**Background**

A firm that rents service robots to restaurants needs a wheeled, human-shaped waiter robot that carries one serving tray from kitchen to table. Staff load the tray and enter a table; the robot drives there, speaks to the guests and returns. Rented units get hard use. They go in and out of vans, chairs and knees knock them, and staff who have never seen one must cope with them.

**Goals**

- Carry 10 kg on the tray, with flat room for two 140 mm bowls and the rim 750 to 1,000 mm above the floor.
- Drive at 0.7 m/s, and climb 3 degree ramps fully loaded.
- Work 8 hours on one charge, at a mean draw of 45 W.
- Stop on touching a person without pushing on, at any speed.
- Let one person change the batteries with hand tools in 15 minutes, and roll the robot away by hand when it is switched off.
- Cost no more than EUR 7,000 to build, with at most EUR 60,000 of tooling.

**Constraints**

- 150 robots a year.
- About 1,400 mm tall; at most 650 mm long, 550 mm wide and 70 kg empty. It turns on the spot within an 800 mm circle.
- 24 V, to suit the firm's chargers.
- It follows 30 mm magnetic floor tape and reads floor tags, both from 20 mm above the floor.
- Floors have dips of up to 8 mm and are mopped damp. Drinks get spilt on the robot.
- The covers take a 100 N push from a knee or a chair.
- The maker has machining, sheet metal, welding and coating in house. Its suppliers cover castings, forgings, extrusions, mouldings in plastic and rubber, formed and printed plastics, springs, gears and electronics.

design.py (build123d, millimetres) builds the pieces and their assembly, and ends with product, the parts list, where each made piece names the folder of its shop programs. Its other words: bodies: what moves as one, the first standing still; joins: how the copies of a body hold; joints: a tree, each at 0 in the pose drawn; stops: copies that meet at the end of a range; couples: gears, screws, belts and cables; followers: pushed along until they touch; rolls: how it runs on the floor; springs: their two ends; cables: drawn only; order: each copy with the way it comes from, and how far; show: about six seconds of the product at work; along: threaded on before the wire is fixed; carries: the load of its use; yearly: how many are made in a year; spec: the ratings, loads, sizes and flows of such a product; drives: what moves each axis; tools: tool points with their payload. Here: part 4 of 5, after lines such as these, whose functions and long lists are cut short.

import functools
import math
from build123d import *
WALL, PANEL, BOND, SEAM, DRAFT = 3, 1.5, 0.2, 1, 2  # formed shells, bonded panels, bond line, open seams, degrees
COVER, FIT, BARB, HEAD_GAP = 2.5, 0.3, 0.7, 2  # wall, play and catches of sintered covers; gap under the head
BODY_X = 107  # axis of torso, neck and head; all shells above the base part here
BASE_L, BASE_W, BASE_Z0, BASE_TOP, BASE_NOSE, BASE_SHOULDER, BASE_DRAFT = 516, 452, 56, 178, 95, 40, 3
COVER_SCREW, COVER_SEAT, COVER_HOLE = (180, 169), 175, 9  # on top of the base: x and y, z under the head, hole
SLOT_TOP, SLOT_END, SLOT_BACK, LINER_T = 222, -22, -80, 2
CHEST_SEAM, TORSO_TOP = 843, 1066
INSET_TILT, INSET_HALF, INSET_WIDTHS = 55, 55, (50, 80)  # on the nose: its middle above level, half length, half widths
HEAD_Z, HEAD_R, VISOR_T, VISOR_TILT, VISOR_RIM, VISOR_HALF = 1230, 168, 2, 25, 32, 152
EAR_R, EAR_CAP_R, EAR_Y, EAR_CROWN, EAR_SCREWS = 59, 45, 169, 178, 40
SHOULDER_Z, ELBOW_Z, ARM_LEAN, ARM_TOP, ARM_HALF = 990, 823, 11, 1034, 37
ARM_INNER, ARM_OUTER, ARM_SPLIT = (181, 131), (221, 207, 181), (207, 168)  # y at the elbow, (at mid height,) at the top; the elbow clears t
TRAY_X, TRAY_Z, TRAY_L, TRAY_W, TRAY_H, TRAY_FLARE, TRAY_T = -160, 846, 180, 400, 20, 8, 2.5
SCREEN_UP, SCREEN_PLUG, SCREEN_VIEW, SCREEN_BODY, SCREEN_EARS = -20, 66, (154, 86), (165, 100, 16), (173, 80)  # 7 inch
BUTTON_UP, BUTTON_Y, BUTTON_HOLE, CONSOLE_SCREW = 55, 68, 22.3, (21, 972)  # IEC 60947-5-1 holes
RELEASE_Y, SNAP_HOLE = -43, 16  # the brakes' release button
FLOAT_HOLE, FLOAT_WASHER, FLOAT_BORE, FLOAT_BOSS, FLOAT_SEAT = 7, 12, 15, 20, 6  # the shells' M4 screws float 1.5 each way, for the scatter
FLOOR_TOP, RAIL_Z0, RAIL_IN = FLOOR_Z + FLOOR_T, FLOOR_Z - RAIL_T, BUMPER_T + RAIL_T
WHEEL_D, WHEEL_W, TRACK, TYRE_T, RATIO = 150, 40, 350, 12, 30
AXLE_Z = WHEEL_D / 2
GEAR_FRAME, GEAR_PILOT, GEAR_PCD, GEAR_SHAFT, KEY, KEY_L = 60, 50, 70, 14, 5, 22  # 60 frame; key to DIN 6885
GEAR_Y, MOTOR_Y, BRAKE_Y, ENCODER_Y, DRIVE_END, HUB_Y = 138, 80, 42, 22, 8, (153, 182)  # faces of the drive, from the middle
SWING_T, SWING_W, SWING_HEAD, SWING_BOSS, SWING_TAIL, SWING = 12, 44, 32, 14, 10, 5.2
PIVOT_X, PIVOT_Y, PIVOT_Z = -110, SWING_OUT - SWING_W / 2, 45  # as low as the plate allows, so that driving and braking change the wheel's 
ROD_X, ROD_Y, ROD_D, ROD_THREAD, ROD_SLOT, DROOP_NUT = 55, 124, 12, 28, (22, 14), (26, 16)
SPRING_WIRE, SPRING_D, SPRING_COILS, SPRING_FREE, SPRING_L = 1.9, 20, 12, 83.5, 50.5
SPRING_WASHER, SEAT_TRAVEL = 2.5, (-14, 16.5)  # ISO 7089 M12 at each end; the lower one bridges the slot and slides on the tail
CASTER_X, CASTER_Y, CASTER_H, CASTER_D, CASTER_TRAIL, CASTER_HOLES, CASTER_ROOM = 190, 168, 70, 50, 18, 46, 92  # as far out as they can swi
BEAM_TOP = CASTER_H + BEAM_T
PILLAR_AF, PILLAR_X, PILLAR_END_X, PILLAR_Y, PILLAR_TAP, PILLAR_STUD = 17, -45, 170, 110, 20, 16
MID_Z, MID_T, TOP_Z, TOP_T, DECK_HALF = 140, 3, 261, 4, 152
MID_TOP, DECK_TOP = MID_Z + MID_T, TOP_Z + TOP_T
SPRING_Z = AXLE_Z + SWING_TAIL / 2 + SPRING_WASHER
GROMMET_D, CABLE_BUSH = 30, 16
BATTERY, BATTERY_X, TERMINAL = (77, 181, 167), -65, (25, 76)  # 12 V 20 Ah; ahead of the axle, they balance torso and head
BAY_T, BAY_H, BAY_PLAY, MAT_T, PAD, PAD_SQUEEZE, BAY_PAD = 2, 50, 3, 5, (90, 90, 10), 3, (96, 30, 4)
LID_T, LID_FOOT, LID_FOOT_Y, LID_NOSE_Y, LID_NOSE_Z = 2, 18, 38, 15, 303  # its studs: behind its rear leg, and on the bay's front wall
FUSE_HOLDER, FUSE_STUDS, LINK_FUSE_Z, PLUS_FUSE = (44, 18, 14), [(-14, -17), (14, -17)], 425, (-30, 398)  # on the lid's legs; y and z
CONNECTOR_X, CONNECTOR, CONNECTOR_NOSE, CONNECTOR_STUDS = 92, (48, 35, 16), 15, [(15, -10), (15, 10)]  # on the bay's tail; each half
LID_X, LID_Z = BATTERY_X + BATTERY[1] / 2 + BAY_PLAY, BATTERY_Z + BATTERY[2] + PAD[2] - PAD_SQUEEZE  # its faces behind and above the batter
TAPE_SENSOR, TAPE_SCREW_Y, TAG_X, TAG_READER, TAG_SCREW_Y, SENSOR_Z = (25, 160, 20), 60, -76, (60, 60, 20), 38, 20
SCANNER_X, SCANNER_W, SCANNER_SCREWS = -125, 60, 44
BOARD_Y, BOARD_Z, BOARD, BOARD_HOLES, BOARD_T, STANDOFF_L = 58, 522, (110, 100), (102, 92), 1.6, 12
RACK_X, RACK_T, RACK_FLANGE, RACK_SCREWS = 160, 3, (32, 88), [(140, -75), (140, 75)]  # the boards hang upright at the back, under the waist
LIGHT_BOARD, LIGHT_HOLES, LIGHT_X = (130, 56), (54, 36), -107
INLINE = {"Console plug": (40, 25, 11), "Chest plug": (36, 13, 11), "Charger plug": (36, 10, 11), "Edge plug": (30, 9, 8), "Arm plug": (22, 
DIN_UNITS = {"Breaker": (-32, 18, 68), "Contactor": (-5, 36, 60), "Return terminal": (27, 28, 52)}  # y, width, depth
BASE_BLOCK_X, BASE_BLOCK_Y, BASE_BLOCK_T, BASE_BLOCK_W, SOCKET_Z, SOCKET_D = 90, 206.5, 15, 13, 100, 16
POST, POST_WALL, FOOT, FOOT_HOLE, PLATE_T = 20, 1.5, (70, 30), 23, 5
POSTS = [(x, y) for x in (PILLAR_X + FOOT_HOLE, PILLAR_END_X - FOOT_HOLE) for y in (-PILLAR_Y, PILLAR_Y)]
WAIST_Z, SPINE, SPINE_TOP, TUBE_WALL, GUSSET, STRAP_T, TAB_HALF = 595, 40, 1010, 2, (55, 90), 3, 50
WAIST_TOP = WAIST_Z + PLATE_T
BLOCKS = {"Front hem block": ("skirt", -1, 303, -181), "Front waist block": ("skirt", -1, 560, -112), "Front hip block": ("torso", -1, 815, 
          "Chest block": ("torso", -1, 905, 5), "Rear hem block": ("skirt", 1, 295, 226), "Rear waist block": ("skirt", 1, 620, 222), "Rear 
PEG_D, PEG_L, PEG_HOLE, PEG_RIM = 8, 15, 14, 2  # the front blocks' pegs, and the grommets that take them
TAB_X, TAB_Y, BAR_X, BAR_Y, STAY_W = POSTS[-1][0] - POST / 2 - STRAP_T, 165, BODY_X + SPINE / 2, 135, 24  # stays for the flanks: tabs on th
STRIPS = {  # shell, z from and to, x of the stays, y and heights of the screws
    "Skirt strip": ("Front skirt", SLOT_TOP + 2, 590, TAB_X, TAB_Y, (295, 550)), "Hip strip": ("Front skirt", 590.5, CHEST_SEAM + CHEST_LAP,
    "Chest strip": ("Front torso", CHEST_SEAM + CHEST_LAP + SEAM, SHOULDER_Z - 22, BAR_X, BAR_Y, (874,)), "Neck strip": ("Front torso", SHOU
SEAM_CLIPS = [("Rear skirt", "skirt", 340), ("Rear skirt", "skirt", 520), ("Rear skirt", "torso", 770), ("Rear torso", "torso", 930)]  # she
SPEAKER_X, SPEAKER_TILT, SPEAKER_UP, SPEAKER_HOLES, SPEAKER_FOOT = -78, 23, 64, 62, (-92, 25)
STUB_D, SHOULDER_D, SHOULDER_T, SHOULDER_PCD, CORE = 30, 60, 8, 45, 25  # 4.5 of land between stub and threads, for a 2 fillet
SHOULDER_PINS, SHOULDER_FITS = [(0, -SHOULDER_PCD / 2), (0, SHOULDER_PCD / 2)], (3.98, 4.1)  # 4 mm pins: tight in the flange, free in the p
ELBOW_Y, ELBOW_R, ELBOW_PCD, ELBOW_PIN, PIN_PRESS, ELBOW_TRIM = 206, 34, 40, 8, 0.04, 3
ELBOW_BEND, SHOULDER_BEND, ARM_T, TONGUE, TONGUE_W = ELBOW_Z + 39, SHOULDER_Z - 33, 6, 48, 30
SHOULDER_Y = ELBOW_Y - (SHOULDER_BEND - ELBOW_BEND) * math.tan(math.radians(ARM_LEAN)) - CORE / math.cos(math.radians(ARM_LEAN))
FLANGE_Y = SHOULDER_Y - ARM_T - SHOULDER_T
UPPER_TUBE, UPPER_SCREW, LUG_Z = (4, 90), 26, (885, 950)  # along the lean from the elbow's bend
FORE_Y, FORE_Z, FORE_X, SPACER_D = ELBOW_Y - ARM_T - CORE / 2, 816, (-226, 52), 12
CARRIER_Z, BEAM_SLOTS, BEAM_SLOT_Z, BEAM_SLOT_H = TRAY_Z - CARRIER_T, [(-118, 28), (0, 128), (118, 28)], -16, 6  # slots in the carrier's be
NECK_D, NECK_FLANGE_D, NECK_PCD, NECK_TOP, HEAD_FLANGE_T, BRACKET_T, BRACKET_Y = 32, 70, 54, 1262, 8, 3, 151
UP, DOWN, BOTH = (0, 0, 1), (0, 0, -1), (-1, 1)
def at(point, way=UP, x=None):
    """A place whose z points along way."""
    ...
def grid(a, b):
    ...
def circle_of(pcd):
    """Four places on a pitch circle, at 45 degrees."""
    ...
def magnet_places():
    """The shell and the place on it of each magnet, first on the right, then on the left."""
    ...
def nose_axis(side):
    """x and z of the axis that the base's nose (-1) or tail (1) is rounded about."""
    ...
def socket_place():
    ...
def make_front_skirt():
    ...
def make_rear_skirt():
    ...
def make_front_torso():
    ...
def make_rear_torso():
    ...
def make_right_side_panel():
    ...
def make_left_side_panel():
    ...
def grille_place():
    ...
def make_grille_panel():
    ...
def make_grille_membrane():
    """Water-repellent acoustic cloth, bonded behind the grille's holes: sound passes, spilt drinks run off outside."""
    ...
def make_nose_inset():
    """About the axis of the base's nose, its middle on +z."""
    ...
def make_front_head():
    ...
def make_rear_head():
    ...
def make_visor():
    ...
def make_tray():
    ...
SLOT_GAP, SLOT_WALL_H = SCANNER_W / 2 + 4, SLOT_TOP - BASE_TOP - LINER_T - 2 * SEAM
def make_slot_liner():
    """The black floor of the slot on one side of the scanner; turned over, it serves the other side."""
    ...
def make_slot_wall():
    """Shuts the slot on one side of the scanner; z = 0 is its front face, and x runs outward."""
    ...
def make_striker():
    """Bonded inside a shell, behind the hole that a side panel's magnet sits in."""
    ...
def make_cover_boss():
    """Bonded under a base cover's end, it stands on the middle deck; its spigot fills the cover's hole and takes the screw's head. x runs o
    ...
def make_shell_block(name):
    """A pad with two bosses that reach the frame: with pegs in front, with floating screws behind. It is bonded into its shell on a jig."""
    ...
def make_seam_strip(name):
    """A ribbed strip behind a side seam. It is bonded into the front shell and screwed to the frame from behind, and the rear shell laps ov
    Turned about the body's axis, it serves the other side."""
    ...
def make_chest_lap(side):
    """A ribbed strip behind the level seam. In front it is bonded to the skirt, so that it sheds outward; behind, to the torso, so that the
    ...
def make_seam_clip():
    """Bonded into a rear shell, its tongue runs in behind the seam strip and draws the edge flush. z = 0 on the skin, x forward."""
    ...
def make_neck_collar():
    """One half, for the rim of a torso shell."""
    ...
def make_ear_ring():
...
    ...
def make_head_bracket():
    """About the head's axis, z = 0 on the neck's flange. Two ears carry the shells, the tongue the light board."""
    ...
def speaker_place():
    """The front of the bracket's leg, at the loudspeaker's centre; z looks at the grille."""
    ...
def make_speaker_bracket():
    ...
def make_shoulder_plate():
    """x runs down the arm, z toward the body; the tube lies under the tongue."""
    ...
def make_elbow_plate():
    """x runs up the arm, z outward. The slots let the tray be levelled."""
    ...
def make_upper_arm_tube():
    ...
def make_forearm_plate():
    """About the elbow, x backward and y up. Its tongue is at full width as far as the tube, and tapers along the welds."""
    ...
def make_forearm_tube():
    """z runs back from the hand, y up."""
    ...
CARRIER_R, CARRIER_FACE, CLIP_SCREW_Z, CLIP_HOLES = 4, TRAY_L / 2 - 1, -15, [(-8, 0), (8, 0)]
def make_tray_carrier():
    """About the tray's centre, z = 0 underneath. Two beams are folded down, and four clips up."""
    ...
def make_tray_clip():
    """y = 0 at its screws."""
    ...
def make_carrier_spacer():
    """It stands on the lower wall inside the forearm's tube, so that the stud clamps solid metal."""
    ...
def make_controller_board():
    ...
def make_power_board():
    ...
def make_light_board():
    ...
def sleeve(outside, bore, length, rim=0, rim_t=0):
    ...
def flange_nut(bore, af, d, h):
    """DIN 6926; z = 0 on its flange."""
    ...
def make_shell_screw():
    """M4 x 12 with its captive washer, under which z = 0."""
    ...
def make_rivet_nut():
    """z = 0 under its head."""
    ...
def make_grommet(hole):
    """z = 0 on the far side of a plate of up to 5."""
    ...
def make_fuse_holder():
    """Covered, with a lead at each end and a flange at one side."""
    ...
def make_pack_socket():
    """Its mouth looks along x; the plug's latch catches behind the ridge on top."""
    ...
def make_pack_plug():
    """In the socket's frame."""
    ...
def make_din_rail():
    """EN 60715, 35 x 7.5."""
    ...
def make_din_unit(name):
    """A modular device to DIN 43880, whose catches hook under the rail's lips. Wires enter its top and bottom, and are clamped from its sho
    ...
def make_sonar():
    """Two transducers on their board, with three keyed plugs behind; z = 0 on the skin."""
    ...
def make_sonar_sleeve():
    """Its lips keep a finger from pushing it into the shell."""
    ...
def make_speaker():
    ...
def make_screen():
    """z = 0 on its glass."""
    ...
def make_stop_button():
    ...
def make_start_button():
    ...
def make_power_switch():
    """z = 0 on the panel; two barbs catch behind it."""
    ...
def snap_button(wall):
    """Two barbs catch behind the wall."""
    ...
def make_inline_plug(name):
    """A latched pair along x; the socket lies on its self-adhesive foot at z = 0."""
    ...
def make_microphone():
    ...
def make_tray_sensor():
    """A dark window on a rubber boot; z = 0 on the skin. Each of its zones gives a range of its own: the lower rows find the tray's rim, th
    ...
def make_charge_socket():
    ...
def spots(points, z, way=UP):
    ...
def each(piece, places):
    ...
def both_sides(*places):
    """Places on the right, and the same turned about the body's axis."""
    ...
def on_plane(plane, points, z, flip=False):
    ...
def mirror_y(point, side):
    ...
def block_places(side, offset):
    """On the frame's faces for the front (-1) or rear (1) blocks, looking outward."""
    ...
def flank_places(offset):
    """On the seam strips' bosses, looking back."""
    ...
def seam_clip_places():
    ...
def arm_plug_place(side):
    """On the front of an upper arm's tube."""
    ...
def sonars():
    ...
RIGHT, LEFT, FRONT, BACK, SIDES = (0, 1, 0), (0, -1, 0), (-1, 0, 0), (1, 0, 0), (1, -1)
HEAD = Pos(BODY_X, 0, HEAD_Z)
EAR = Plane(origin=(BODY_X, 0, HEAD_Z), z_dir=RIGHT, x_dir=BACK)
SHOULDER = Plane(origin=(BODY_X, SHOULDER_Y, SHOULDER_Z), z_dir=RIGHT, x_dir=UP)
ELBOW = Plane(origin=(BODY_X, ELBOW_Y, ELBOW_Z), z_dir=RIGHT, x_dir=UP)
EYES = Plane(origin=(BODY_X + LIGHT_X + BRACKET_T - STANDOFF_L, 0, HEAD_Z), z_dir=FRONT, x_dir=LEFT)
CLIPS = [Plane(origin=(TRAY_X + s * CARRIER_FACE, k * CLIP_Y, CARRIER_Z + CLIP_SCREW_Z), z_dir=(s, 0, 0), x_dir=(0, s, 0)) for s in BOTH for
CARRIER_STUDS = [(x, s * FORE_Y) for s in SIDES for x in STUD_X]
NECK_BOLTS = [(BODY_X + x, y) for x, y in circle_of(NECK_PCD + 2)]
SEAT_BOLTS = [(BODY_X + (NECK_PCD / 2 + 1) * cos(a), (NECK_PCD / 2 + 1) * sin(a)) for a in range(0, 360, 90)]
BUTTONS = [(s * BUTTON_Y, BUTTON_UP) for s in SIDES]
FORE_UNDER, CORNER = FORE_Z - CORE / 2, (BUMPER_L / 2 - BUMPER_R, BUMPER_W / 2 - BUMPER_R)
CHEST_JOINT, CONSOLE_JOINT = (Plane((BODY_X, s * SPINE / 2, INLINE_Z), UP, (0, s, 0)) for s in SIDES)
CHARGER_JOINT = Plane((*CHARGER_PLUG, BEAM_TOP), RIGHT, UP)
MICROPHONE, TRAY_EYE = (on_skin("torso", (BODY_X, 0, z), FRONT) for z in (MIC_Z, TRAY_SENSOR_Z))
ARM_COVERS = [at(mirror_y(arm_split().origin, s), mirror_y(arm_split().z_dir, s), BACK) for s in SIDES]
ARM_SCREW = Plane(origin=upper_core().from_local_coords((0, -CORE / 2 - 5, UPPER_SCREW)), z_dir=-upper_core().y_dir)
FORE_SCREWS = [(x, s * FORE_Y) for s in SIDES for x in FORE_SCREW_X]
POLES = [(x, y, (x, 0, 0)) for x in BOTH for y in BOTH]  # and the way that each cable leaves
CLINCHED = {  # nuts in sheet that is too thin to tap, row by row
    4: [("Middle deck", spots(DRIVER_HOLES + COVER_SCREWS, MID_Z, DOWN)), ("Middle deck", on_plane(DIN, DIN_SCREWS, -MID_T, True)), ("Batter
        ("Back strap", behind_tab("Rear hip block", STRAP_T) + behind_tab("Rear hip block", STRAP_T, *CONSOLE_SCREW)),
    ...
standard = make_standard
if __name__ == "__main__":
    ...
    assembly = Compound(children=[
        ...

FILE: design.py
        *each(standard("ISO7380 M5x20"), spots(BASE_BLOCKS, RAIL_Z0, DOWN)),  # Base screw
        *each(make_cover_boss(), [Pos(x, y, MID_TOP) * Rot(0, 0, 180 * (x < 0)) for x, y in COVER_SCREWS]),  # Cover boss
        *each(standard("ISO7380 M4x40"), spots(COVER_SCREWS, COVER_SEAT)),  # Cover screw
        Pos(nose_axis(-1)[0], 0, nose_axis(-1)[1]) * Rot(0, INSET_TILT - 90, 0) * make_nose_inset(),  # Nose inset-1
        socket_place().location * make_charge_socket(),  # Charge socket-1
        socket_place().offset(-WALL - 1.05).location * Rot(180, 0, 90) * standard("ISO4035 M16x1"),  # Socket nut-1
        CHARGER_JOINT.location * make_inline_plug("Charger plug"),  # Charger plug-1
        *each(make_slot_liner(), [Pos(0, 0, BASE_TOP + BOND + LINER_T / 2) * Rot(a, 0, 0) for a in (0, 180)]),  # Slot liner
        *each(make_slot_wall(), [at((SLOT_BACK, 0, BASE_TOP + BOND + LINER_T + SLOT_WALL_H / 2), BACK, way) for way in (RIGHT, LEFT)]),  # Slot wall
        *each(make_upper_pillar(), spots(TOP_PILLARS, MID_TOP)),  # Upper pillar
        Pos(0, 0, TOP_Z) * make_top_deck(),  # Top deck-1
        Pos(0, 0, WAIST_Z - RACK_T) * make_board_rack(),  # Board rack-1
        *each(standard("ISO7380 M5x12"), spots(RACK_SCREWS, WAIST_TOP)),  # Rack screw, thread lock
        *each(standard("STANDOFF M3x12"), on_plane(RACK, STANDOFFS, 0) + on_plane(EYES, grid(*LIGHT_HOLES), -STANDOFF_L)),  # Standoff
        RACK.location * Pos(BOARD_Y, 0, STANDOFF_L) * make_controller_board(),  # Controller board-1
        RACK.location * Pos(-BOARD_Y, 0, STANDOFF_L) * make_power_board(),  # Power board-1

        EYES.location * make_light_board(),  # Light board-1
        *each(standard("ISO7380 M3x8"), on_plane(RACK, STANDOFFS, STANDOFF_L + BOARD_T) + on_plane(EYES, grid(*LIGHT_HOLES), BOARD_T)),  # Board screw
        DIN.location * make_din_rail(),  # DIN rail-1
        *each(standard("ISO7380 M4x8"), on_plane(DIN, DIN_SCREWS, 1)),  # DIN rail screw
        DIN.location * Pos(0, DIN_UNITS["Breaker"][0], 0) * make_din_unit("Breaker"),  # Breaker-1
        DIN.location * Pos(0, DIN_UNITS["Contactor"][0], 0) * make_din_unit("Contactor"),  # Contactor-1
        DIN.location * Pos(0, DIN_UNITS["Return terminal"][0], 0) * make_din_unit("Return terminal"),  # Return terminal-1
        Pos() * make_battery_lid(),  # Battery lid-1
        Pos(BATTERY_X, 0, LID_Z - PAD[2]) * make_battery_pad(),  # Battery pad-1
        *each(standard("STUD M5x12"), spots(LID_FEET, DECK_TOP) + on_plane(BAY_NOSE, LID_NOSE, -BAY_T)),  # Lid stud
        *each(flange_nut(5, 8, 11.8, 7), spots(LID_FEET, DECK_TOP + BAY_T + LID_T) + on_plane(BAY_NOSE, LID_NOSE, LID_T)),  # Lid nut
        *each(make_fuse_holder(), [plane.location for plane in FUSES]),  # Fuse holder
        *each(standard("STUD M4x12"), [place for plane in FUSES for place in on_plane(plane, FUSE_STUDS, -LID_T)]),  # Fuse stud
        PACK_JOINT.location * make_pack_socket(),  # Pack socket-1
        PACK_JOINT.location * make_pack_plug(),  # Pack plug-1
        *each(standard("STUD M4x25"), on_plane(PACK_JOINT, CONNECTOR_STUDS, -BAY_T)),  # Socket stud
        *each(standard("ISO10511 M4"), [place for plane in FUSES for place in on_plane(plane, FUSE_STUDS, 3)] + on_plane(PACK_JOINT, CONNECTOR_STUDS, CONNECTOR[2])),  # Pack nut
        *each(make_post(), spots(POSTS, DECK_TOP + PLATE_T)),  # Post
        *each(make_post_foot(), spots(POSTS, DECK_TOP) + spots(POSTS, WAIST_Z - PLATE_T)),  # Post foot
        *each(make_post_tab(), [at((TAB_X, 0, z), BACK, (0, s, 0)) for s in BOTH for z in STRIPS["Skirt strip"][-1]]),  # Post tab
        *each(standard("ISO7380 M8x20"), spots(FOOT_HOLES, DECK_TOP + PLATE_T) + spots(FOOT_HOLES, WAIST_TOP)),  # Post screw, thread lock
        *each(standard("ISO10511 M8"), spots([p for p in FOOT_HOLES if p not in TOP_PILLARS], TOP_Z, DOWN) + spots(FOOT_HOLES, WAIST_Z - PLATE_T, DOWN)),  # Post nut
        Pos(0, 0, WAIST_Z) * make_waist_plate(),  # Waist plate-1
        Pos(BODY_X, 0, WAIST_TOP) * make_spine(),  # Spine-1
        *each(make_gusset(), both_sides(at((BODY_X + SPINE / 2, PLATE_T / 2, WAIST_TOP), LEFT, BACK))),  # Gusset
        at((BLOCKS["Chest block"][3] + STRAP_T, 0, STRAP_Z), FRONT, UP) * make_chest_strap(),  # Chest strap-1
        at((BLOCKS["Rear hip block"][3] - STRAP_T, 0, STRAP_Z), BACK, UP) * make_back_strap(),  # Back strap-1
        *each(make_flank_bar(), [at((BAR_X, 0, *STRIPS[name][-1]), BACK, RIGHT) for name in ("Hip strip", "Chest strip")]),  # Flank bar
        CHEST_JOINT.location * make_inline_plug("Chest plug"),  # Chest plug-1
        CONSOLE_JOINT.location * make_inline_plug("Console plug"),  # Console plug-1
        *each(make_shoulder_stub(), both_sides(SHOULDER.offset(SPINE / 2 - SHOULDER_Y).location)),  # Shoulder stub
        *each(make_shoulder_flange(), both_sides(SHOULDER.offset(FLANGE_Y - SHOULDER_Y).location)),  # Shoulder flange
        *each(standard("ISO2338 4x14"), both_sides(*on_plane(SHOULDER, SHOULDER_PINS, FLANGE_Y - SHOULDER_Y))),  # Shoulder pin
        Pos(BODY_X, 0, SPINE_TOP) * Rot(0, 0, 45) * make_neck_seat(),  # Neck seat-1
        Pos() * make_speaker_bracket(),  # Speaker bracket-1
        speaker_place().location * make_speaker(),  # Loudspeaker-1
        *each(standard("ISO7380 M4x8"), spots(SPEAKER_FEET, WAIST_TOP + 2) + on_plane(speaker_place(), grid(SPEAKER_HOLES, SPEAKER_HOLES), 3)),  # Speaker screw
        Pos(BODY_X, 0, SPINE_TOP + 2 * PLATE_T) * make_neck_tube(),  # Neck tube-1
        Pos(BODY_X, 0, SPINE_TOP + PLATE_T) * Rot(0, 0, 45) * make_neck_flange(),  # Neck flange-1
        Pos(BODY_X, 0, NECK_TOP - HEAD_FLANGE_T) * make_head_flange(),  # Head flange-1
        *each(standard("ISO7380 M5x10"), spots(SEAT_BOLTS, SPINE_TOP + 2 * PLATE_T) + spots(NECK_BOLTS, NECK_TOP + BRACKET_T)),  # Neck screw, thread lock
        Pos() * make_front_skirt(),  # Front skirt-1
        Pos() * make_rear_skirt(),  # Rear skirt-1
        Pos() * make_front_torso(),  # Front torso-1
        Pos() * make_rear_torso(),  # Rear torso-1
        Pos() * make_shell_block("Front hem block"),  # Front hem block-1
        Pos() * make_shell_block("Front waist block"),  # Front waist block-1
        Pos() * make_shell_block("Front hip block"),  # Front hip block-1
        Pos() * make_shell_block("Chest block"),  # Chest block-1
        Pos() * make_shell_block("Rear hem block"),  # Rear hem block-1
        Pos() * make_shell_block("Rear waist block"),  # Rear waist block-1
        Pos() * make_shell_block("Rear hip block"),  # Rear hip block-1
        *each(make_grommet(PEG_HOLE), block_places(-1, -PLATE_T)),  # Peg grommet
        *each(make_seam_strip("Skirt strip"), both_sides(Pos())),  # Skirt strip
        *each(make_seam_strip("Hip strip"), both_sides(Pos())),  # Hip strip
        *each(make_seam_strip("Chest strip"), both_sides(Pos())),  # Chest strip
        *each(make_seam_strip("Neck strip"), both_sides(Pos())),  # Neck strip
        Pos() * make_chest_lap(-1),  # Front lap-1
        Pos() * make_chest_lap(1),  # Rear lap-1
        *each(make_seam_clip(), [place.location for place in seam_clip_places()]),  # Seam clip
        *each(standard("INSERT M4x8"), flank_places(0)),  # Shell insert
        *each(make_shell_screw(), flank_places(STRAP_T)),  # Front shell screw
        *each(make_shell_screw(), block_places(1, FLOAT_SEAT) + [at((BLOCKS["Rear hip block"][3] + FLOAT_SEAT, s * CONSOLE_SCREW[0], CONSOLE_SCREW[1]), BACK) for s in BOTH]),  # Rear shell screw, thread lock
        grille_place().location * make_grille_panel(),  # Grille panel-1
        grille_place().location * make_grille_membrane(),  # Grille membrane-1
        Pos() * make_right_side_panel(),  # Right side panel-1
        Pos() * make_left_side_panel(),  # Left side panel-1
        *each(standard("MAGNET 10x3"), [place.offset(0.05).location * Rot(180, 0, 0) for _, place in magnet_places()]),  # Magnet
        *each(make_striker(), [place.offset(-WALL - 0.05).location * Rot(180, 0, 0) for _, place in magnet_places()]),  # Striker
        *each(make_sonar_sleeve(), [place.location for place in sonars()]),  # Sonar sleeve
        *each(make_sonar(), [place.location for place in sonars()]),  # Ultrasonic sensor
        MICROPHONE.location * make_microphone(),  # Microphone-1
        TRAY_EYE.location * make_tray_sensor(),  # Tray sensor-1
        Pos() * make_console(),  # Console-1
        *each(make_screen(), on_plane(console_face(), [(0, SCREEN_UP)], -WALL)),  # Touch screen
        *each(standard("TAPPING 2.9x9.5"), on_plane(console_face(), [(u, v + SCREEN_UP) for u, v in grid(*SCREEN_EARS)], -WALL - 10, True)),  # Screen screw
        *each(make_stop_button(), on_plane(console_face(), BUTTONS[:1], 0)),  # Emergency stop button
        *each(make_start_button(), on_plane(console_face(), BUTTONS[1:], 0)),  # Start button
        *each(snap_button(WALL), on_plane(console_face(), [(RELEASE_Y, BUTTON_UP)], 0)),  # Release button
        *each(make_power_switch(), on_plane(console_face(), [(0, BUTTON_UP)], 0)),  # Power switch
        *each(sleeve(28, 22, 4), on_plane(console_face(), BUTTONS, -WALL, True)),  # Button nut
        *each(make_shoulder_plate(), both_sides(SHOULDER.location * Rot(0, 180, 0))),  # Shoulder plate
        *each(standard("ISO4762 M6x14"), both_sides(*on_plane(SHOULDER, circle_of(SHOULDER_PCD), 0))),  # Shoulder screw, thread lock
        *each(sleeve(CABLE_BUSH + FIT, 12, ARM_T + SHOULDER_T, 20, 2), both_sides(SHOULDER.location * Rot(0, 180, 0)) + spots([(-CASTER_X, 0)], BEAM_TOP, DOWN)),  # Cable bush
        *each(make_upper_arm_tube(), both_sides(upper_core().offset(UPPER_TUBE[0]).location)),  # Upper arm tube
        *each(make_inline_plug("Arm plug"), [arm_plug_place(s).location for s in SIDES]),  # Arm plug
        *each(make_elbow_plate(), both_sides(ELBOW.location)),  # Elbow plate
        *each(standard("ISO2338 8x12"), both_sides(ELBOW.offset(-ARM_T).location)),  # Elbow pin
        *each(standard("ISO7089 M6"), both_sides(*on_plane(ELBOW, circle_of(ELBOW_PCD), ARM_T))),  # Elbow washer
        *each(standard("ISO4762 M6x14"), both_sides(*on_plane(ELBOW, circle_of(ELBOW_PCD), ARM_T + 1.6))),  # Elbow screw, thread lock
        *each(make_forearm_plate(), [at((BODY_X, y, ELBOW_Z), LEFT, BACK) for y in (ELBOW_Y, ARM_T - ELBOW_Y)]),  # Forearm plate
        *each(make_forearm_tube(), [at((FORE_X[0], s * FORE_Y, FORE_Z), BACK, RIGHT) for s in SIDES]),  # Forearm tube
        ARM_COVERS[0] * make_right_inner_arm_cover(),  # Right inner arm cover-1
        ARM_COVERS[1] * make_left_inner_arm_cover(),  # Left inner arm cover-1
        *each(standard("ISO7380 M4x12"), both_sides(ARM_SCREW.location)),  # Inner cover screw
        ARM_COVERS[0] * make_right_outer_arm_cover(),  # Right outer arm cover-1
        ARM_COVERS[1] * make_left_outer_arm_cover(),  # Left outer arm cover-1
        *each(standard("TAPPING 2.9x9.5"), [at(mirror_y(point, s), BACK) for s in SIDES for point in lug_points()]),  # Outer cover screw
        *each(make_elbow_ring(), both_sides(ELBOW.offset(ARM_OUTER[0] - ELBOW_Y).location)),  # Elbow ring
        *each(make_elbow_cap(), both_sides(ELBOW.offset(ARM_OUTER[0] - ELBOW_Y).location)),  # Elbow cap
        Pos() * make_right_forearm_cover(),  # Right forearm cover-1
        Pos() * make_left_forearm_cover(),  # Left forearm cover-1
        *each(snap_button(COVER), [at(mirror_y(wrist_button_place().origin, s), mirror_y(wrist_button_place().z_dir, s), BACK) for s in SIDES]),  # Wrist button
        Pos() * make_right_hand(),  # Right hand-1
        Pos() * make_left_hand(),  # Left hand-1
        *each(make_hand_pad(), [at(*(mirror_y(v, s) for v in (pad.origin, pad.z_dir, pad.x_dir))) for s in SIDES for pad in [hand_pad_place().offset(-0.8)]]),  # Hand pad
        *each(standard("ISO7380 M4x12"), spots(FORE_SCREWS, FORE_UNDER - 5, DOWN)),  # Forearm screw
        *each(make_rivet_nut(), spots(FORE_SCREWS, FORE_UNDER, DOWN) + both_sides(ARM_SCREW.offset(-5).location)),  # Rivet nut
        *each(make_carrier_spacer(), spots(CARRIER_STUDS, FORE_UNDER + TUBE_WALL)),  # Carrier spacer
        Pos(TRAY_X, 0, CARRIER_Z) * make_tray_carrier(),  # Tray carrier-1
        *each(standard("STUD M5x50"), spots(CARRIER_STUDS, TRAY_Z, DOWN)),  # Carrier stud
        *each(flange_nut(5, 8, 11.8, 7), spots(CARRIER_STUDS, FORE_UNDER, DOWN)),  # Carrier nut
        *each(make_tray_clip(), [clip.location for clip in CLIPS]),  # Tray clip
        *each(standard("ISO7380 M4x10"), [place for clip in CLIPS for place in on_plane(clip, CLIP_HOLES, 4)]),  # Clip screw
        Pos(TRAY_X, 0, TRAY_Z) * make_tray(),  # Tray-1
        *each(make_neck_collar(), [Pos(BODY_X, 0, TORSO_TOP + BOND) * Rot(0, 0, a) for a in (180, 0)]),  # Neck collar
        Pos(BODY_X, 0, NECK_TOP) * make_head_bracket(),  # Head bracket-1
        *each(make_ear_seat(), both_sides(EAR.location)),  # Ear seat
        HEAD * make_front_head(),  # Front head-1
        HEAD * make_rear_head(),  # Rear head-1
        HEAD * Rot(0, VISOR_TILT - 90, 0) * make_visor(),  # Visor-1
        *each(make_ear_ring(), both_sides(EAR.location)),  # Ear ring
        *each(standard("ISO7380 M4x25"), both_sides(*on_plane(EAR, grid(EAR_SCREWS, EAR_SCREWS), EAR_Y))),  # Ear screw
        *each(make_ear_cap(), both_sides(EAR.location)),  # Ear cap
        *each(standard("CLINCH M4"), [place for _, places in CLINCHED[4] for place in places]),  # Clinch nut M4
        *each(standard("CLINCH M5"), [place for _, places in CLINCHED[5] for place in places]),  # Clinch nut M5
    ])


# ================================================================ pieces
def made(material, finish, *names):
    return {name: {"folder": name.lower().replace(" ", "_"), "material": material, "finish": finish} for name in names}


def catalogue(size, *names):
    return {name: {"bought": size} for name in names}


def unit(what, finish, material, grams, threads=()):
    return {"bought": what, "finish": finish, "material": material, "grams": grams, **({"threads": list(threads)} if threads else {})}


def thread(d, start, way, length, male=False, pitch=None):
    pitch = pitch or {3: 0.5, 4: 0.7, 5: 0.8, 6: 1, 8: 1.25, 12: 1.75}[d]
    return {"male": male, "d": d, "pitch": pitch, "from": list(start), "to": list(Vector(start) + Vector(way) * length)}


SILVER, BLUE, FRAME_GREY = "#d9dae0 paint", "#2f5fd0 paint", "dark grey paint"
GEARMOTOR = "brushless servo gearmotor 24 V 100 W 3000 rpm, planetary gearbox 30:1, holding brake 0.4 N m, encoder 1000 lines"
CASTER, WHEEL = "swivel castor 50 mm, polyurethane, 40 kg", "drive wheel 150 x 40, polyurethane tread on a keyed aluminium hub"
EDGE = "sealed safety switching edge 41 x 18, normally closed, 24 V, switches after 2 of its 9 of stroke: three straight lengths with a snap foot, two moulded corner connectors, two end caps"
PIECES = {
    **made("ABS", SILVER, "Front skirt", "Rear skirt", "Front torso", "Rear torso", "Front head", "Rear head", "Front base cover", "Rear base cover"),
    **made("ABS", BLUE, "Right side panel", "Left side panel", "Grille panel"),
    **made("ABS", "black plastic", "Slot liner", "Slot wall", "Base block", "Tag bridge", "Pack guide"), **made("ABS", "#3a3b42 plastic", "Tray"), **made("acrylic", "#08080c plastic", "Visor"),
    **made("PA12", SILVER, "Right inner arm cover", "Left inner arm cover", "Right outer arm cover", "Left outer arm cover", "Right forearm cover", "Left forearm cover",
           "Right hand", "Left hand", "Elbow cap", "Ear cap", "Console"),
    **made("PA12", BLUE, "Ear ring", "Elbow ring", "Hand pad", "Nose inset"), **made("PA12", "#202024 paint", "Neck collar", "Cover boss"), **made("PA12", "white plastic", "Ear seat", *BLOCKS, *STRIPS, "Front lap", "Rear lap", "Seam clip"),
    **made("mild steel S235", FRAME_GREY, "Bottom plate", "Front beam", "Rear beam", "Bumper rail", "Bumper ledge", "Battery bay", "Battery lid", "Post", "Post foot", "Waist plate", "Spine", "Gusset",
           "Chest strap", "Back strap", "Post tab", "Flank bar", "Shoulder stub", "Shoulder flange", "Neck seat", "Speaker bracket", "Shoulder plate", "Upper arm tube", "Elbow plate", "Forearm plate", "Forearm tube"),
    **made("aluminium 5052-H32", "aluminium", "Middle deck", "Top deck", "Board rack", "Head bracket", "Neck flange", "Head flange", "Tray carrier", "Tray clip"),
    **made("aluminium 6061-T6", "aluminium", "Right swing arm", "Left swing arm", "Pivot fork", "Neck tube", "Carrier spacer"),
    **made("free-cutting steel 11SMnPb30", "zinc steel", "Short pillar", "Long pillar", "Upper pillar", "Spring rod", "Pivot pin"),
    **made("mild steel S235", "zinc steel", "Striker"), **made("spring steel", "zinc steel", "Suspension spring"), **made("rubber EPDM", "black rubber", "Battery mat"), **made("foam", "black foam", "Battery pad", "Bay pad"),
    **made("FR4", "green plastic", "Controller board", "Power board", "Light board"), **made("fabric", "black fabric", "Grille membrane"),
    **catalogue("ISO7380 M3x8", "Scanner screw", "Board screw"), **catalogue("ISO7380 M4x25", "Ear screw"), **catalogue("ISO7380 M4x40", "Cover screw"),
    **catalogue("ISO7380 M4x8", "Driver screw, thread lock", "DIN rail screw", "Speaker screw"), **catalogue("ISO7380 M4x10", "Clip screw"),
    **catalogue("ISO7380 M4x12", "Inner cover screw", "Forearm screw", "Bridge screw"), **catalogue("ISO7380 M4x6", "Edge screw, thread lock"),
    **catalogue("ISO7380 M5x10", "Bay screw", "Neck screw, thread lock"), **catalogue("ISO7380 M5x12", "Wheel screw, thread lock", "Rack screw, thread lock", "Guide screw"), **catalogue("ISO7380 M5x20", "Base screw"),
    **catalogue("ISO7380 M6x16", "Caster screw", "Rod screw, thread lock"), **catalogue("ISO7380 M6x20", "Fork screw, thread lock"), **catalogue("ISO7380 M8x20", "Pillar screw, thread lock", "Post screw, thread lock"),
    **catalogue("ISO4762 M5x16", "Gearbox screw, thread lock"), **catalogue("ISO4762 M6x14", "Shoulder screw, thread lock", "Elbow screw, thread lock"), **catalogue("TAPPING 2.9x9.5", "Screen screw", "Outer cover screw", "Tag reader screw"),
    **catalogue("ISO10511 M4", "Pack nut"), **catalogue("ISO10511 M6", "Caster nut", "Bump stop nut"), **catalogue("ISO10511 M8", "Post nut"),
    **catalogue("ISO4035 M16x1", "Socket nut"), **catalogue("ISO7089 M6", "Elbow washer"), **catalogue("ISO7089 M12", "Spring washer"), **catalogue("DIN6799 9", "Pivot clip", "Rod clip"),
    **catalogue("CLINCH M4", "Clinch nut M4"), **catalogue("CLINCH M5", "Clinch nut M5"), **catalogue("MAGNET 10x3", "Magnet"),
    **catalogue("ISO2338 8x12", "Elbow pin"), **catalogue("ISO2338 4x14", "Shoulder pin"), **catalogue("INSERT M4x8", "Shell insert"), **catalogue("INSERT M5x10", "Base insert"),
    **catalogue("STANDOFF M3x12", "Standoff"), **catalogue("STUD M5x50", "Carrier stud"), **catalogue("STUD M5x12", "Lid stud"), **catalogue("STUD M4x12", "Fuse stud"), **catalogue("STUD M4x25", "Socket stud"),
    "Gearbox": unit(GEARMOTOR, "aluminium", "steel", 620, [thread(5, (x, GEAR_Y, z), LEFT, 12) for x, z in circle_of(GEAR_PCD)]),
    "Gearbox output": unit(GEARMOTOR, "steel", "steel", 420, [thread(5, (0, HUB_Y[1] - 1, 0), LEFT, 14)]),
    "Output bearing": unit(GEARMOTOR, "steel", "steel", 39), "Motor bearing": unit(GEARMOTOR, "steel", "steel", 12),
    "Motor stator": unit(GEARMOTOR, "black paint", "steel", 430), "Motor rotor": unit(GEARMOTOR, "steel", "steel", 230),
    "Brake": unit(GEARMOTOR, "blackened steel", "steel", 220), "Encoder": unit(GEARMOTOR, "black plastic", "ABS", 25),
    "Wheel key": unit("parallel key DIN 6885 A 5 x 5 x 22", "steel", "steel", 4), "Wheel washer": unit("shaft end washer 22 x 5.5 x 2", "zinc steel", "steel", 6),
    "Drive wheel": unit(WHEEL, "aluminium", "aluminium", 420), "Tyre": unit(WHEEL, "dark grey rubber", "polyurethane", 240),
    "Caster plate": unit(CASTER, "zinc steel", "steel", 85), "Caster fork": unit(CASTER, "zinc steel", "steel", 80), "Caster wheel": unit(CASTER, "dark grey rubber", "polyurethane", 45),
    "Droop nut": unit("nylon-insert lock nut with flange DIN 6926 M12", "zinc steel", "steel", 24, [thread(ROD_D, (0, 0, 0), UP, DROOP_NUT[1])]),
    "Rivet nut": unit("blind rivet nut M4, flat head, knurled, for 0.5 to 2 mm", "zinc steel", "steel", 1, [thread(4, (0, 0, -2.5), DOWN, 6.7)]),
    "Terminal boot": unit("insulating boot for a battery terminal", "red rubber", "rubber", 2),
    "Power switch": unit("snap-in rocker switch 21 x 15, 24 V 6 A", "black plastic", "PA6", 5),
    "Pivot bush": unit("flanged plain bush 12 x 14 x 15, PTFE lined", "bronze", "bronze", 6),
    "Bump stop": unit("rubber buffer 16 x 22 with M6 stud", "black rubber", "rubber", 10, [thread(6, (0, 0, 0), UP, 12, True)]),
    "Grommet": unit("rubber grommet for a 30 mm hole", "black rubber", "rubber", 3), "Sonar sleeve": unit("rubber sleeve for a pair of 16 mm transducers", "black rubber", "rubber", 2),
    "Cable bush": unit("rubber cable bush for a 16 mm hole, 14 long", "black rubber", "rubber", 2), "Pack grommet": unit("rubber grommet for a 20 mm hole", "black rubber", "rubber", 2),
    "Lead bush": unit("rubber cable bush for a 10 mm hole, 3 long", "black rubber", "rubber", 1),
    **{name: unit(EDGE, "black rubber", "rubber EPDM", grams) for name, grams in (("Bumper edge", 165), ("Side edge", 98), ("Bumper corner", 35), ("Edge cap", 2))},
    "End C-rail": unit("aluminium C-rail 20 x 5.2 for a switching edge, 368 long, drilled", "aluminium", "aluminium", 54),
    "Side C-rail": unit("aluminium C-rail 20 x 5.2 for a switching edge, 213.5 long, drilled", "aluminium", "aluminium", 31),
    "Tape sensor screw": unit("button head screw M4x40, non-magnetic stainless A4", "stainless steel", "stainless steel", 4, [thread(4, (0, 0, 0), DOWN, 40, True)]),
    **dict.fromkeys(("Front shell screw", "Rear shell screw, thread lock"), unit("button head screw M4x12 with captive washer 12 x 1, ISO 10644", "zinc steel", "steel", 2, [thread(4, (0, 0, 0), DOWN, 11, True)])),
    **dict.fromkeys(("Carrier nut", "Lid nut"), unit("nylon-insert lock nut with flange DIN 6926 M5", "zinc steel", "steel", 2, [thread(5, (0, 0, 0), UP, 7)])),
    "Pilot pin": unit("self-clinching pilot pin 6 x 25 with a tapered tip", "stainless steel", "stainless steel", 5),
    "Pack socket": unit("battery connector, socket half, 2 poles 50 A, keyed and touch-proof", "red plastic", "PC", 28),
    "Pack plug": unit("battery connector, latching plug half, 2 poles 50 A, keyed", "red plastic", "PC", 28),
    "Fork dowel": unit("pull-out dowel pin ISO 8735 6 m6 x 20", "steel", "steel", 3), "Peg grommet": unit("rubber grommet for a 14 mm hole, bore 8", "black rubber", "rubber", 1),
    **{name: unit(f"keyed inline connector pair, {ways} ways, on a self-adhesive foot", "black plastic", "PA6", 2 + ways // 2) for name, ways in zip(INLINE, (14, 6, 2, 3, 4))},
    "Release button": unit("snap-in push button 16 mm, momentary, 24 V 3 A", "blue plastic", "PC", 5),
    "Battery": unit("sealed lead-acid battery 12 V 20 Ah", "black plastic", "ABS", 6200),
    "Motor driver": unit("brushless servo driver 24 V 10 A, 20 A peak, CAN, with a safe torque off input", "black paint", "aluminium", 190),
    "Laser scanner": unit("laser scanner 12 V 2.5 W", "black plastic", "PC", 160, [thread(3, p, UP, 6) for p in level(grid(SCANNER_SCREWS, SCANNER_SCREWS), 0)]),
    "Tape sensor": unit("magnetic guide sensor, 16 points, 12 V 1 W, RS-485", "black plastic", "ABS", 130, [thread(4, (0, y, TAPE_SENSOR[2]), DOWN, 9) for _, y in TAPE_SCREWS]),
    "Sensor spacer": unit("nylon spacer 10 x 4.5 x 30", "white plastic", "PA6", 2), "Tag reader": unit("RFID tag reader 12 V 1 W, RS-485", "black plastic", "ABS", 90),
    "DIN rail": unit("top-hat rail EN 60715 35 x 7.5, 108 long", "zinc steel", "steel", 36),
    "Fuse holder": unit("covered fuse holder with blade fuse 25 A 32 V, breaks 1 kA", "black plastic", "PA6", 20), "Breaker": unit("circuit breaker and main switch 20 A 60 V DC", "light grey plastic", "PA6", 110),
    "Contactor": unit("contactor 25 A with an auxiliary and a mirror contact, coil 24 V 2 W", "light grey plastic", "PA6", 210), "Return terminal": unit("distribution terminal 41 A", "blue plastic", "PA6", 70),
    "Ultrasonic sensor": unit("ultrasonic sensor pair 5 V 0.1 W, RS-485, with a switch input", "black plastic", "ABS", 12),
    "Loudspeaker": unit("loudspeaker 76 mm 8 ohm 5 W", "black plastic", "steel", 150), "Microphone": unit("electret microphone 8 mm in a rubber boot", "black rubber", "rubber", 1),
    "Tray sensor": unit("optical time-of-flight sensor, 8 x 8 zones, 5 V 0.3 W, RS-485, in a rubber boot", "black rubber", "rubber", 4),
    "Touch screen": unit("7 inch serial touch screen 12 V 4 W", "black plastic", "glass", 290),
    "Emergency stop button": unit("emergency stop button 22 mm, 40 mm head, three normally closed contacts, 24 V 3 A", "red plastic", "PA6", 55, [thread(22, (0, 0, 0), DOWN, 14, True, 1)]),
    "Start button": unit("push button 22 mm, 24 V 3 A", "stainless steel", "stainless steel", 35, [thread(22, (0, 0, 0), DOWN, 14, True, 1)]),
    "Button nut": unit("ring nut M22x1", "black plastic", "PA6", 2, [thread(22, (0, 0, 0), UP, 4, pitch=1)]),
    "Wrist button": unit("snap-in touch button 16 mm, 5 V", "black plastic", "PC", 4),
    "Charge socket": unit("charging socket GX16, 2 poles, 5 A", "nickel", "brass", 14, [thread(SOCKET_D, (0, 0, 0), DOWN, 18, True, 1)])}
for name, length in (("Short pillar", SHORT_PILLAR), ("Long pillar", LONG_PILLAR)):
    PIECES[name]["threads"] = [thread(8, (0, 0, length), DOWN, PILLAR_TAP), thread(8, (0, 0, 0), UP, PILLAR_TAP)]
PIECES["Upper pillar"]["threads"] = [thread(8, (0, 0, UPPER_PILLAR), DOWN, PILLAR_TAP), thread(8, (0, 0, -2.5), DOWN, PILLAR_STUD - 2.5, True)]


def copies(name, *numbers):
    """Copies by their numbers, or by ranges of them."""
    return [f"{name}-{k}" for n in numbers or (1,) for k in (n if isinstance(n, range) else (n,))]


def first(n, start=1):
    return range(start, start + n)


def nth(k, n):
    """The k-th n copies."""
    return first(n, (k - 1) * n + 1)


def clinch_rows():
    """Each row of clinch nuts: its sheet, its copies, and the way they are pressed in from."""
    for d, rows in CLINCHED.items():
        start = 1
        for host, places in rows:
            yield host, copies(f"Clinch nut M{d}", first(len(places), start)), places[0].z_axis.direction
            start += len(places)


# ================================================================ bodies, joins and joints
HANDS = {1: "Right", 2: "Left"}
BODIES, JOINTS, STOPS, FOLLOWERS, COUPLES, SPRINGS, DRIVES = {"chassis": ["Bottom plate-1"], "forearms": [], "tray": ["Tray-1"]}, [], [], [], [], [], []
JOINS = [[f"{a}-1", f"{b}-1", kind] for kind, pairs in {
    "weld": [("Front beam", "Bottom plate"), ("Rear beam", "Bottom plate"), ("Spine", "Waist plate"), ("Chest strap", "Spine"), ("Back strap", "Spine"), ("Neck seat", "Spine"),
             ("Neck flange", "Neck tube"), ("Head flange", "Neck tube")],
    "glue": [("Nose inset", "Front base cover"), ("Battery pad", "Battery lid"), ("Grille panel", "Front skirt"), ("Chest block", "Front torso"), ("Battery mat", "Battery bay"),
             ("Grille membrane", "Front skirt"), ("Front lap", "Front skirt"), ("Rear lap", "Rear torso"), ("Chest plug", "Spine"), ("Console plug", "Spine"), ("Charger plug", "Rear beam"),
             ("Console", "Rear torso"), ("Visor", "Front head"), *((f"{end} {name} block", f"{end} skirt") for end in ("Front", "Rear") for name in ("hem", "waist", "hip"))],
    "snap": [("Power switch", "Console"), ("Release button", "Console"), ("Pack plug", "Pack socket"), ("Pack grommet", "Top deck"), *((name, "DIN rail") for name in DIN_UNITS)],
    "press": [("Microphone", "Front torso"), ("Tray sensor", "Front torso")]}.items() for a, b in pairs]

JOINS += [[f"Cable bush-{k}", host, "press"] for k, host in enumerate(("Shoulder flange-1", "Shoulder flange-2", "Front beam-1"), 1)]
JOINS += [["Neck collar-1", "Front torso-1", "glue"], ["Neck collar-2", "Rear torso-1", "glue"]]
JOINS += [[f"Grommet-{k}", f"{host}-1", "snap"] for i, host in enumerate(("Middle deck", "Top deck", "Waist plate"), 1) for k in nth(i, 2)]
JOINS += [[copy, "Battery bay-1", "glue"] for copy in copies("Bay pad", first(3))] + [["Bay pad-4", "Battery lid-1", "glue"]]
JOINS += [[copy, f"Battery {host}-1", "press"] for name, count, host in (("Lid stud", 4, "bay"), ("Socket stud", 2, "bay"), ("Pilot pin", 2, "bay"), ("Fuse stud", 4, "lid")) for copy in copies(name, first(count))]
JOINS += [["Edge plug-1", "Rear beam-1", "glue"], ["Edge plug-2", "Front beam-1", "glue"]]
JOINS += [[f"Peg grommet-{k}", f"{host}-1", "snap"] for i, host in enumerate(("Top deck", "Waist plate", "Chest strap", "Chest strap"), 1) for k in nth(i, 2)]
JOINS += [[copy, f"{shell}-1", "glue"] for name, (shell, *_) in STRIPS.items() for copy in copies(name, first(2))]
JOINS += [[f"Seam clip-{k}", f"{shell}-1", "glue"] for i, (shell, *_) in enumerate(SEAM_CLIPS, 1) for k in nth(i, 2)]
JOINS += [[f"Terminal boot-{k}", f"Battery-{1 + (y > 0)}", "press"] for k, (_, y, _) in enumerate(POLES, 1)]
JOINS += [[copy, f"{host}-1", "press"] for host, names, _ in clinch_rows() for copy in names]
for k, (x, _) in enumerate(BASE_BLOCKS, 1):
    JOINS += [[f"{name}-{k}", f"{'Rear' if x > 0 else 'Front'} base cover-1", "glue"] for name in ("Base block", "Cover boss")] + [[f"Base insert-{k}", f"Base block-{k}", "press"]]
for k, (shell, place) in enumerate(magnet_places(), 1):
    JOINS += [[f"Magnet-{k}", f"{HANDS[1 + (place.origin.Y < 0)]} side panel-1", "glue"], [f"Striker-{k}", f"{shell}-1", "glue"], [f"Magnet-{k}", f"Striker-{k}", "magnet"]]
SONAR_SHELLS = ["Front skirt"] * 5 + ["Rear skirt"] * 3 + ["Right hand", "Left hand"]
for k, shell in enumerate(SONAR_SHELLS, 1):
    JOINS += [[f"Sonar sleeve-{k}", f"{shell}-1", "press"], [f"Ultrasonic sensor-{k}", f"Sonar sleeve-{k}", "press"]]
JOINS += [[copy, "Board rack-1" if k < len(STANDOFFS) else "Head bracket-1", "press"] for k, copy in enumerate(copies("Standoff", first(12)))]
JOINS += [[f"Shell insert-{k}", host, "press"] for k, host in enumerate((copy for name, strip in STRIPS.items() for copy in copies(name, first(2)) for _ in strip[-1]), 1)]

for k, (x, y) in enumerate(CASTERS, 1):
    BODIES |= {f"caster fork {k}": copies("Caster fork", k), f"caster wheel {k}": copies("Caster wheel", k)}
    JOINTS += [{"name": f"caster swivel {k}", "type": "hinge", "on": "chassis", "moves": f"caster fork {k}", "at": [x, y, CASTER_H - 11], "axis": UP},
               {"name": f"caster wheel {k}", "type": "hinge", "on": f"caster fork {k}", "moves": f"caster wheel {k}", "at": [x + CASTER_TRAIL, y, CASTER_D / 2], "axis": LEFT}]
    JOINS += [[f"Carrier stud-{k}", "Tray carrier-1", "press"], [f"Post-{k}", f"Post foot-{k}", "weld"], [f"Post-{k}", f"Post foot-{k + 4}", "weld"]]
    JOINS += [[f"Fork dowel-{k}", "Bottom plate-1", "press"]]

for (k, hand), s in zip(HANDS.items(), SIDES):
    arm, wheel, rotor, seat = (f"{hand.lower()} {name}" for name in ("swing arm", "wheel", "rotor", "spring seat"))
    axle, spring_foot = [0, s * TRACK / 2, AXLE_Z], [ROD_X, s * ROD_Y, SPRING_Z]
    BODIES[arm] = [f"{hand} swing arm-1"] + [f"{name}-{k}" for name in ("Gearbox", "Motor stator", "Brake", "Encoder")] + copies("Gearbox screw, thread lock", nth(k, 4))
    BODIES[arm] += [copy for name in ("Pivot bush", "Output bearing", "Motor bearing") for copy in copies(name, nth(k, 2))]
    BODIES[wheel] = [f"{name}-{k}" for name in ("Gearbox output", "Wheel key", "Drive wheel", "Tyre", "Wheel washer", "Wheel screw, thread lock")]
    BODIES[rotor] = copies("Motor rotor", k)
    BODIES[seat] = copies("Spring washer", 2 + k) + copies("Suspension spring", k)
    BODIES["forearms"] += [f"{name}-{k}" for name in ("Forearm plate", "Forearm tube", "Elbow pin", "Wrist button", "Hand pad")] + [f"{hand} forearm cover-1", f"{hand} hand-1"]
    JOINTS += [{"name": arm, "type": "hinge", "on": "chassis", "moves": arm, "at": [PIVOT_X, s * PIVOT_Y, PIVOT_Z], "axis": LEFT, "range": [-SWING, SWING]},
               {"name": wheel, "type": "hinge", "on": arm, "moves": wheel, "at": axle, "axis": LEFT},
               {"name": rotor, "type": "hinge", "on": arm, "moves": rotor, "at": [0, s * (BRAKE_Y + MOTOR_Y) / 2, AXLE_Z], "axis": LEFT},
               {"name": seat, "type": "slide", "on": "chassis", "moves": seat, "at": spring_foot, "axis": UP, "range": list(SEAT_TRAVEL)}]
    FOLLOWERS += [{"joint": seat, "between": [f"Spring washer-{2 + k}", f"{hand} swing arm-1"], "toward": -1}]
    STOPS += [{"joint": arm, "at": SWING, "between": [f"{hand} swing arm-1", f"Bump stop-{k}"]}, {"joint": arm, "at": -SWING, "between": [f"{hand} swing arm-1", f"Droop nut-{k}"]}]
    COUPLES += [{"follows": rotor, "drive": wheel, "ratio": RATIO, "between": [f"Motor rotor-{k}", f"Gearbox output-{k}"], "unit": True}]
    SPRINGS += [{"copy": f"Suspension spring-{k}", "from": [arm, spring_foot], "to": ["chassis", [ROD_X, s * ROD_Y, SPRING_Z + SPRING_L]]}]
    DRIVES += [{"joint": wheel, "by": [f"Motor stator-{k}", f"Motor rotor-{k}"], "rated": 7, "peak": 15, "speed": 600, "brake": True}]
    JOINS += [[f"{a}-{k}", f"{b}-{k}", kind] for a, b, kind in (
        ("Bumper edge", "End C-rail", "snap"), ("Lead bush", "Bumper rail", "press"), ("Slot wall", "Slot liner", "glue"), ("Shoulder flange", "Shoulder stub", "weld"), ("Shoulder plate", "Upper arm tube", "weld"), ("Elbow plate", "Upper arm tube", "weld"),
        ("Forearm plate", "Forearm tube", "weld"), ("Elbow pin", "Forearm plate", "press"), ("Arm plug", "Upper arm tube", "glue"), ("Elbow cap", "Elbow ring", "snap"), ("Ear cap", "Ear ring", "snap"))]
    JOINS += [[f"{a}-{k}", f"{b}-1", kind] for a, b, kind in (
        ("Slot liner", "Front base cover", "glue"), ("Gusset", "Spine", "weld"), ("Gusset", "Waist plate", "weld"), ("Shoulder stub", "Spine", "weld"), ("Flank bar", "Spine", "weld"),
        ("Elbow ring", f"{hand} outer arm cover", "glue"), ("Wrist button", f"{hand} forearm cover", "snap"), ("Hand pad", f"{hand} hand", "glue"), ("Ear seat", "Head bracket", "glue"))]
    JOINS += [[copy, f"{hand} swing arm-1", "press"] for copy in copies("Pivot bush", nth(k, 2))] + [[copy, f"Bumper rail-{k}", "weld"] for copy in copies("Bumper ledge", nth(k, 2))]
    JOINS += [[copy, f"Shoulder flange-{k}", "press"] for copy in copies("Shoulder pin", nth(k, 2))] + [[copy, f"Post-{2 + k}", "weld"] for copy in copies("Post tab", nth(k, 2))]
    JOINS += [join for i in nth(k, 2) for join in ([f"Side edge-{i}", f"Side C-rail-{i}", "snap"], [f"Bumper corner-{i}", f"Bumper rail-{k}", "glue"])]
    JOINS += [[copy, f"Forearm tube-{k}", "crimp"] for copy in copies("Rivet nut", nth(k, 3))] + [[f"Rivet nut-{6 + k}", f"Upper arm tube-{k}", "crimp"]]

BODIES["forearms"] += [copy for name, numbers in {
    "Elbow screw, thread lock": first(8), "Elbow washer": first(8), "Forearm screw": first(6), "Rivet nut": first(6), "Sonar sleeve": first(2, 9), "Ultrasonic sensor": first(2, 9), "Tray carrier": 1,
    "Carrier spacer": first(4), "Carrier stud": first(4), "Carrier nut": first(4), "Tray clip": first(4), "Clip screw": first(8)}.items() for copy in copies(name, numbers)]
BODIES["forearms"] += [copy for host, names, _ in clinch_rows() if host == "Tray carrier" for copy in names]
# The tray carrier ties both forearms, so the two elbow clamps stand as one joint
JOINTS += [{"name": "elbows", "type": "hinge", "on": "chassis", "moves": "forearms", "at": [BODY_X, ELBOW_Y, ELBOW_Z], "axis": RIGHT, "range": [-ELBOW_TRIM, ELBOW_TRIM], "holds_by": ["Forearm plate-1", "Elbow plate-1"]},
           {"name": "tray", "type": "slide", "on": "forearms", "moves": "tray", "at": [TRAY_X, 0, TRAY_Z], "axis": UP, "range": [0, 60], "loose": True}]
STOPS += [{"joint": "elbows", "at": s * ELBOW_TRIM, "between": ["Elbow screw, thread lock-1", "Elbow plate-1"]} for s in BOTH]


# ================================================================ order of assembly
def put(name, way=None, travel=30, numbers=1):
    return {"put": [name] if name[0] == "@" else copies(name, numbers), **({"from": list(way), "travel": travel} if way else {})}


def singly(name, way, travel, numbers):
    return [put(name, way, travel, k) for k in numbers]


def aside(name, way, travel, *steps):
    """Builds a group, then fits it."""
    return [{"group": name, "steps": list(steps)}, put("@" + name, way, travel)]


def fit_sonars(*numbers):
    return [put(name, -sonars()[k - 1].z_dir, 110 if k > 8 else 30, k) for k in numbers for name in ("Sonar sleeve", "Ultrasonic sensor")]


def clinch(host):
    """A sheet with its nuts."""
    return [put(host), *({"put": names, "from": list(way), "travel": 30} for sheet, names, way in clinch_rows() if sheet == host)]


def fit_strikers(shell):
    return [put("Striker", -place.z_dir, 30, k) for k, (host, place) in enumerate(magnet_places(), 1) if host == shell]


def fit_strips(shell):
    return [put(name, (0, -s, 0), 30, k) for name, strip in STRIPS.items() if strip[0] == shell for k, s in zip(HANDS, SIDES)]


def fit_clips(numbers):
    return [put("Seam clip", -seam_clip_places()[k - 1].z_dir, 20, k) for k in numbers]


def fit_drive(k, s):
    """Gearmotor, wheel and suspension slide in from the side as one unit; two dowels set its direction and four screws hold it."""
    out, inward = (0, s, 0), (0, -s, 0)
    gearmotor = [f"{name}-{k}" for name in ("Gearbox", "Gearbox output", "Motor stator", "Motor rotor", "Brake", "Encoder")] + copies("Output bearing", nth(k, 2)) + copies("Motor bearing", nth(k, 2))
    return aside(f"drive {k}", out, 240, put(f"{HANDS[k]} swing arm"), put("Pivot bush", out, 20, 2 * k - 1), put("Pivot bush", inward, 20, 2 * k), {"put": gearmotor, "from": inward, "travel": 60},
                 put("Gearbox screw, thread lock", out, 25, nth(k, 4)), put("Pivot fork", UP, 60, k), put("Pivot pin", out, 80, k), put("Pivot clip", UP, 30, k),
                 *aside(f"spring rod {k}", DOWN, 80, put("Spring rod", numbers=k), put("Droop nut", DOWN, 30, k)),
                 put("Spring washer", UP, 70, 2 + k), put("Suspension spring", UP, 70, k), put("Spring washer", UP, 20, k), put("Rod clip", FRONT, 20, k),
                 put("Wheel key", (0, 0, s), 40, k), {"put": [f"Drive wheel-{k}", f"Tyre-{k}"], "from": out, "travel": 40}, put("Wheel washer", out, 20, k), put("Wheel screw, thread lock", out, 25, k))


def fit_base(k, name, way, *fittings):
    """A half of the base cover and its bumper slide on along x and share two screws from below; two more hold the cover's end.
    The edge is pressed into its rails length by length, its two side lengths last."""
    bumper, side = 3 - k, way[0]
    screws = nth(bumper, len(EDGE_SCREWS))
    rails = [("End C-rail", bumper, way, screws[:4]), ("Side C-rail", 2 * bumper - 1, (0, side, 0), screws[4:6]), ("Side C-rail", 2 * bumper, (0, -side, 0), screws[6:])]
    return [*aside(name.lower(), way, 270, put(name), put("Base block", DOWN, 50, nth(k, 2)), put("Base insert", DOWN, 15, nth(k, 2)), put("Cover boss", DOWN, 50, nth(k, 2)), *fit_strikers(name), *fittings),
            *aside(f"bumper {bumper}", way, 270, put("Bumper rail", numbers=bumper), put("Bumper ledge", DOWN, 10, nth(bumper, 2)), put("Lead bush", (-side, 0, 0), 10, bumper),
                   *(step for rail, i, out, its in rails for step in (put(rail, out, 20, i), put("Edge screw, thread lock", out, 25, its))),
                   put("Bumper edge", way, 30, bumper), put("Bumper corner", way, 60, nth(bumper, 2))),
            put("Base screw", DOWN, 25, nth(k, 2)), put("Cover screw", UP, 45, nth(k, 2)), *(put(part, out, 30, i) for _, i, out, _ in rails[1:] for part in ("Side edge", "Edge cap"))]


def fit_pack():
    """The pack is built and wired on the bench, its fuses last. It slides in from behind onto its pins; two screws and one plug lie at the deck's rear edge."""
    bay = [*clinch("Battery bay"), put("Lid stud", DOWN, 20, first(2)), put("Socket stud", DOWN, 30, first(2)), put("Lid stud", BACK, 20, first(2, 3)), put("Pilot pin", BACK, 30, first(2))]
    lid = [put("Battery lid"), put("Fuse stud", BACK, 20, first(2)), put("Fuse stud", FRONT, 20, first(2, 3)), put("Battery pad", DOWN), put("Bay pad", FRONT, 30, 4),
           *(step for k, plane in enumerate(FUSES, 1) for step in (put("Fuse holder", plane.z_dir, 20, k), put("Pack nut", plane.z_dir, 20, nth(k, 2))))]
    return [*aside("battery pack", BACK, 420, *bay, put("Battery mat", UP, 60), put("Bay pad", UP, 60, first(3)), put("Pack socket", UP), put("Pack nut", UP, 20, first(2, 5)),
                   *singly("Battery", UP, 60, first(2)), *aside("battery lid", UP, 200, *lid), put("Lid nut", UP, 20, first(2)), put("Lid nut", FRONT, 20, first(2, 3)), put("Terminal boot", UP, 30, first(4))),
            put("Bay screw", UP, 60, first(2)), {"put": copies("Pack plug"), "path": [[CONNECTOR_NOSE + 5, 0, 0], [0, 0, BAY_H + 10], [150, 0, 0]]}]
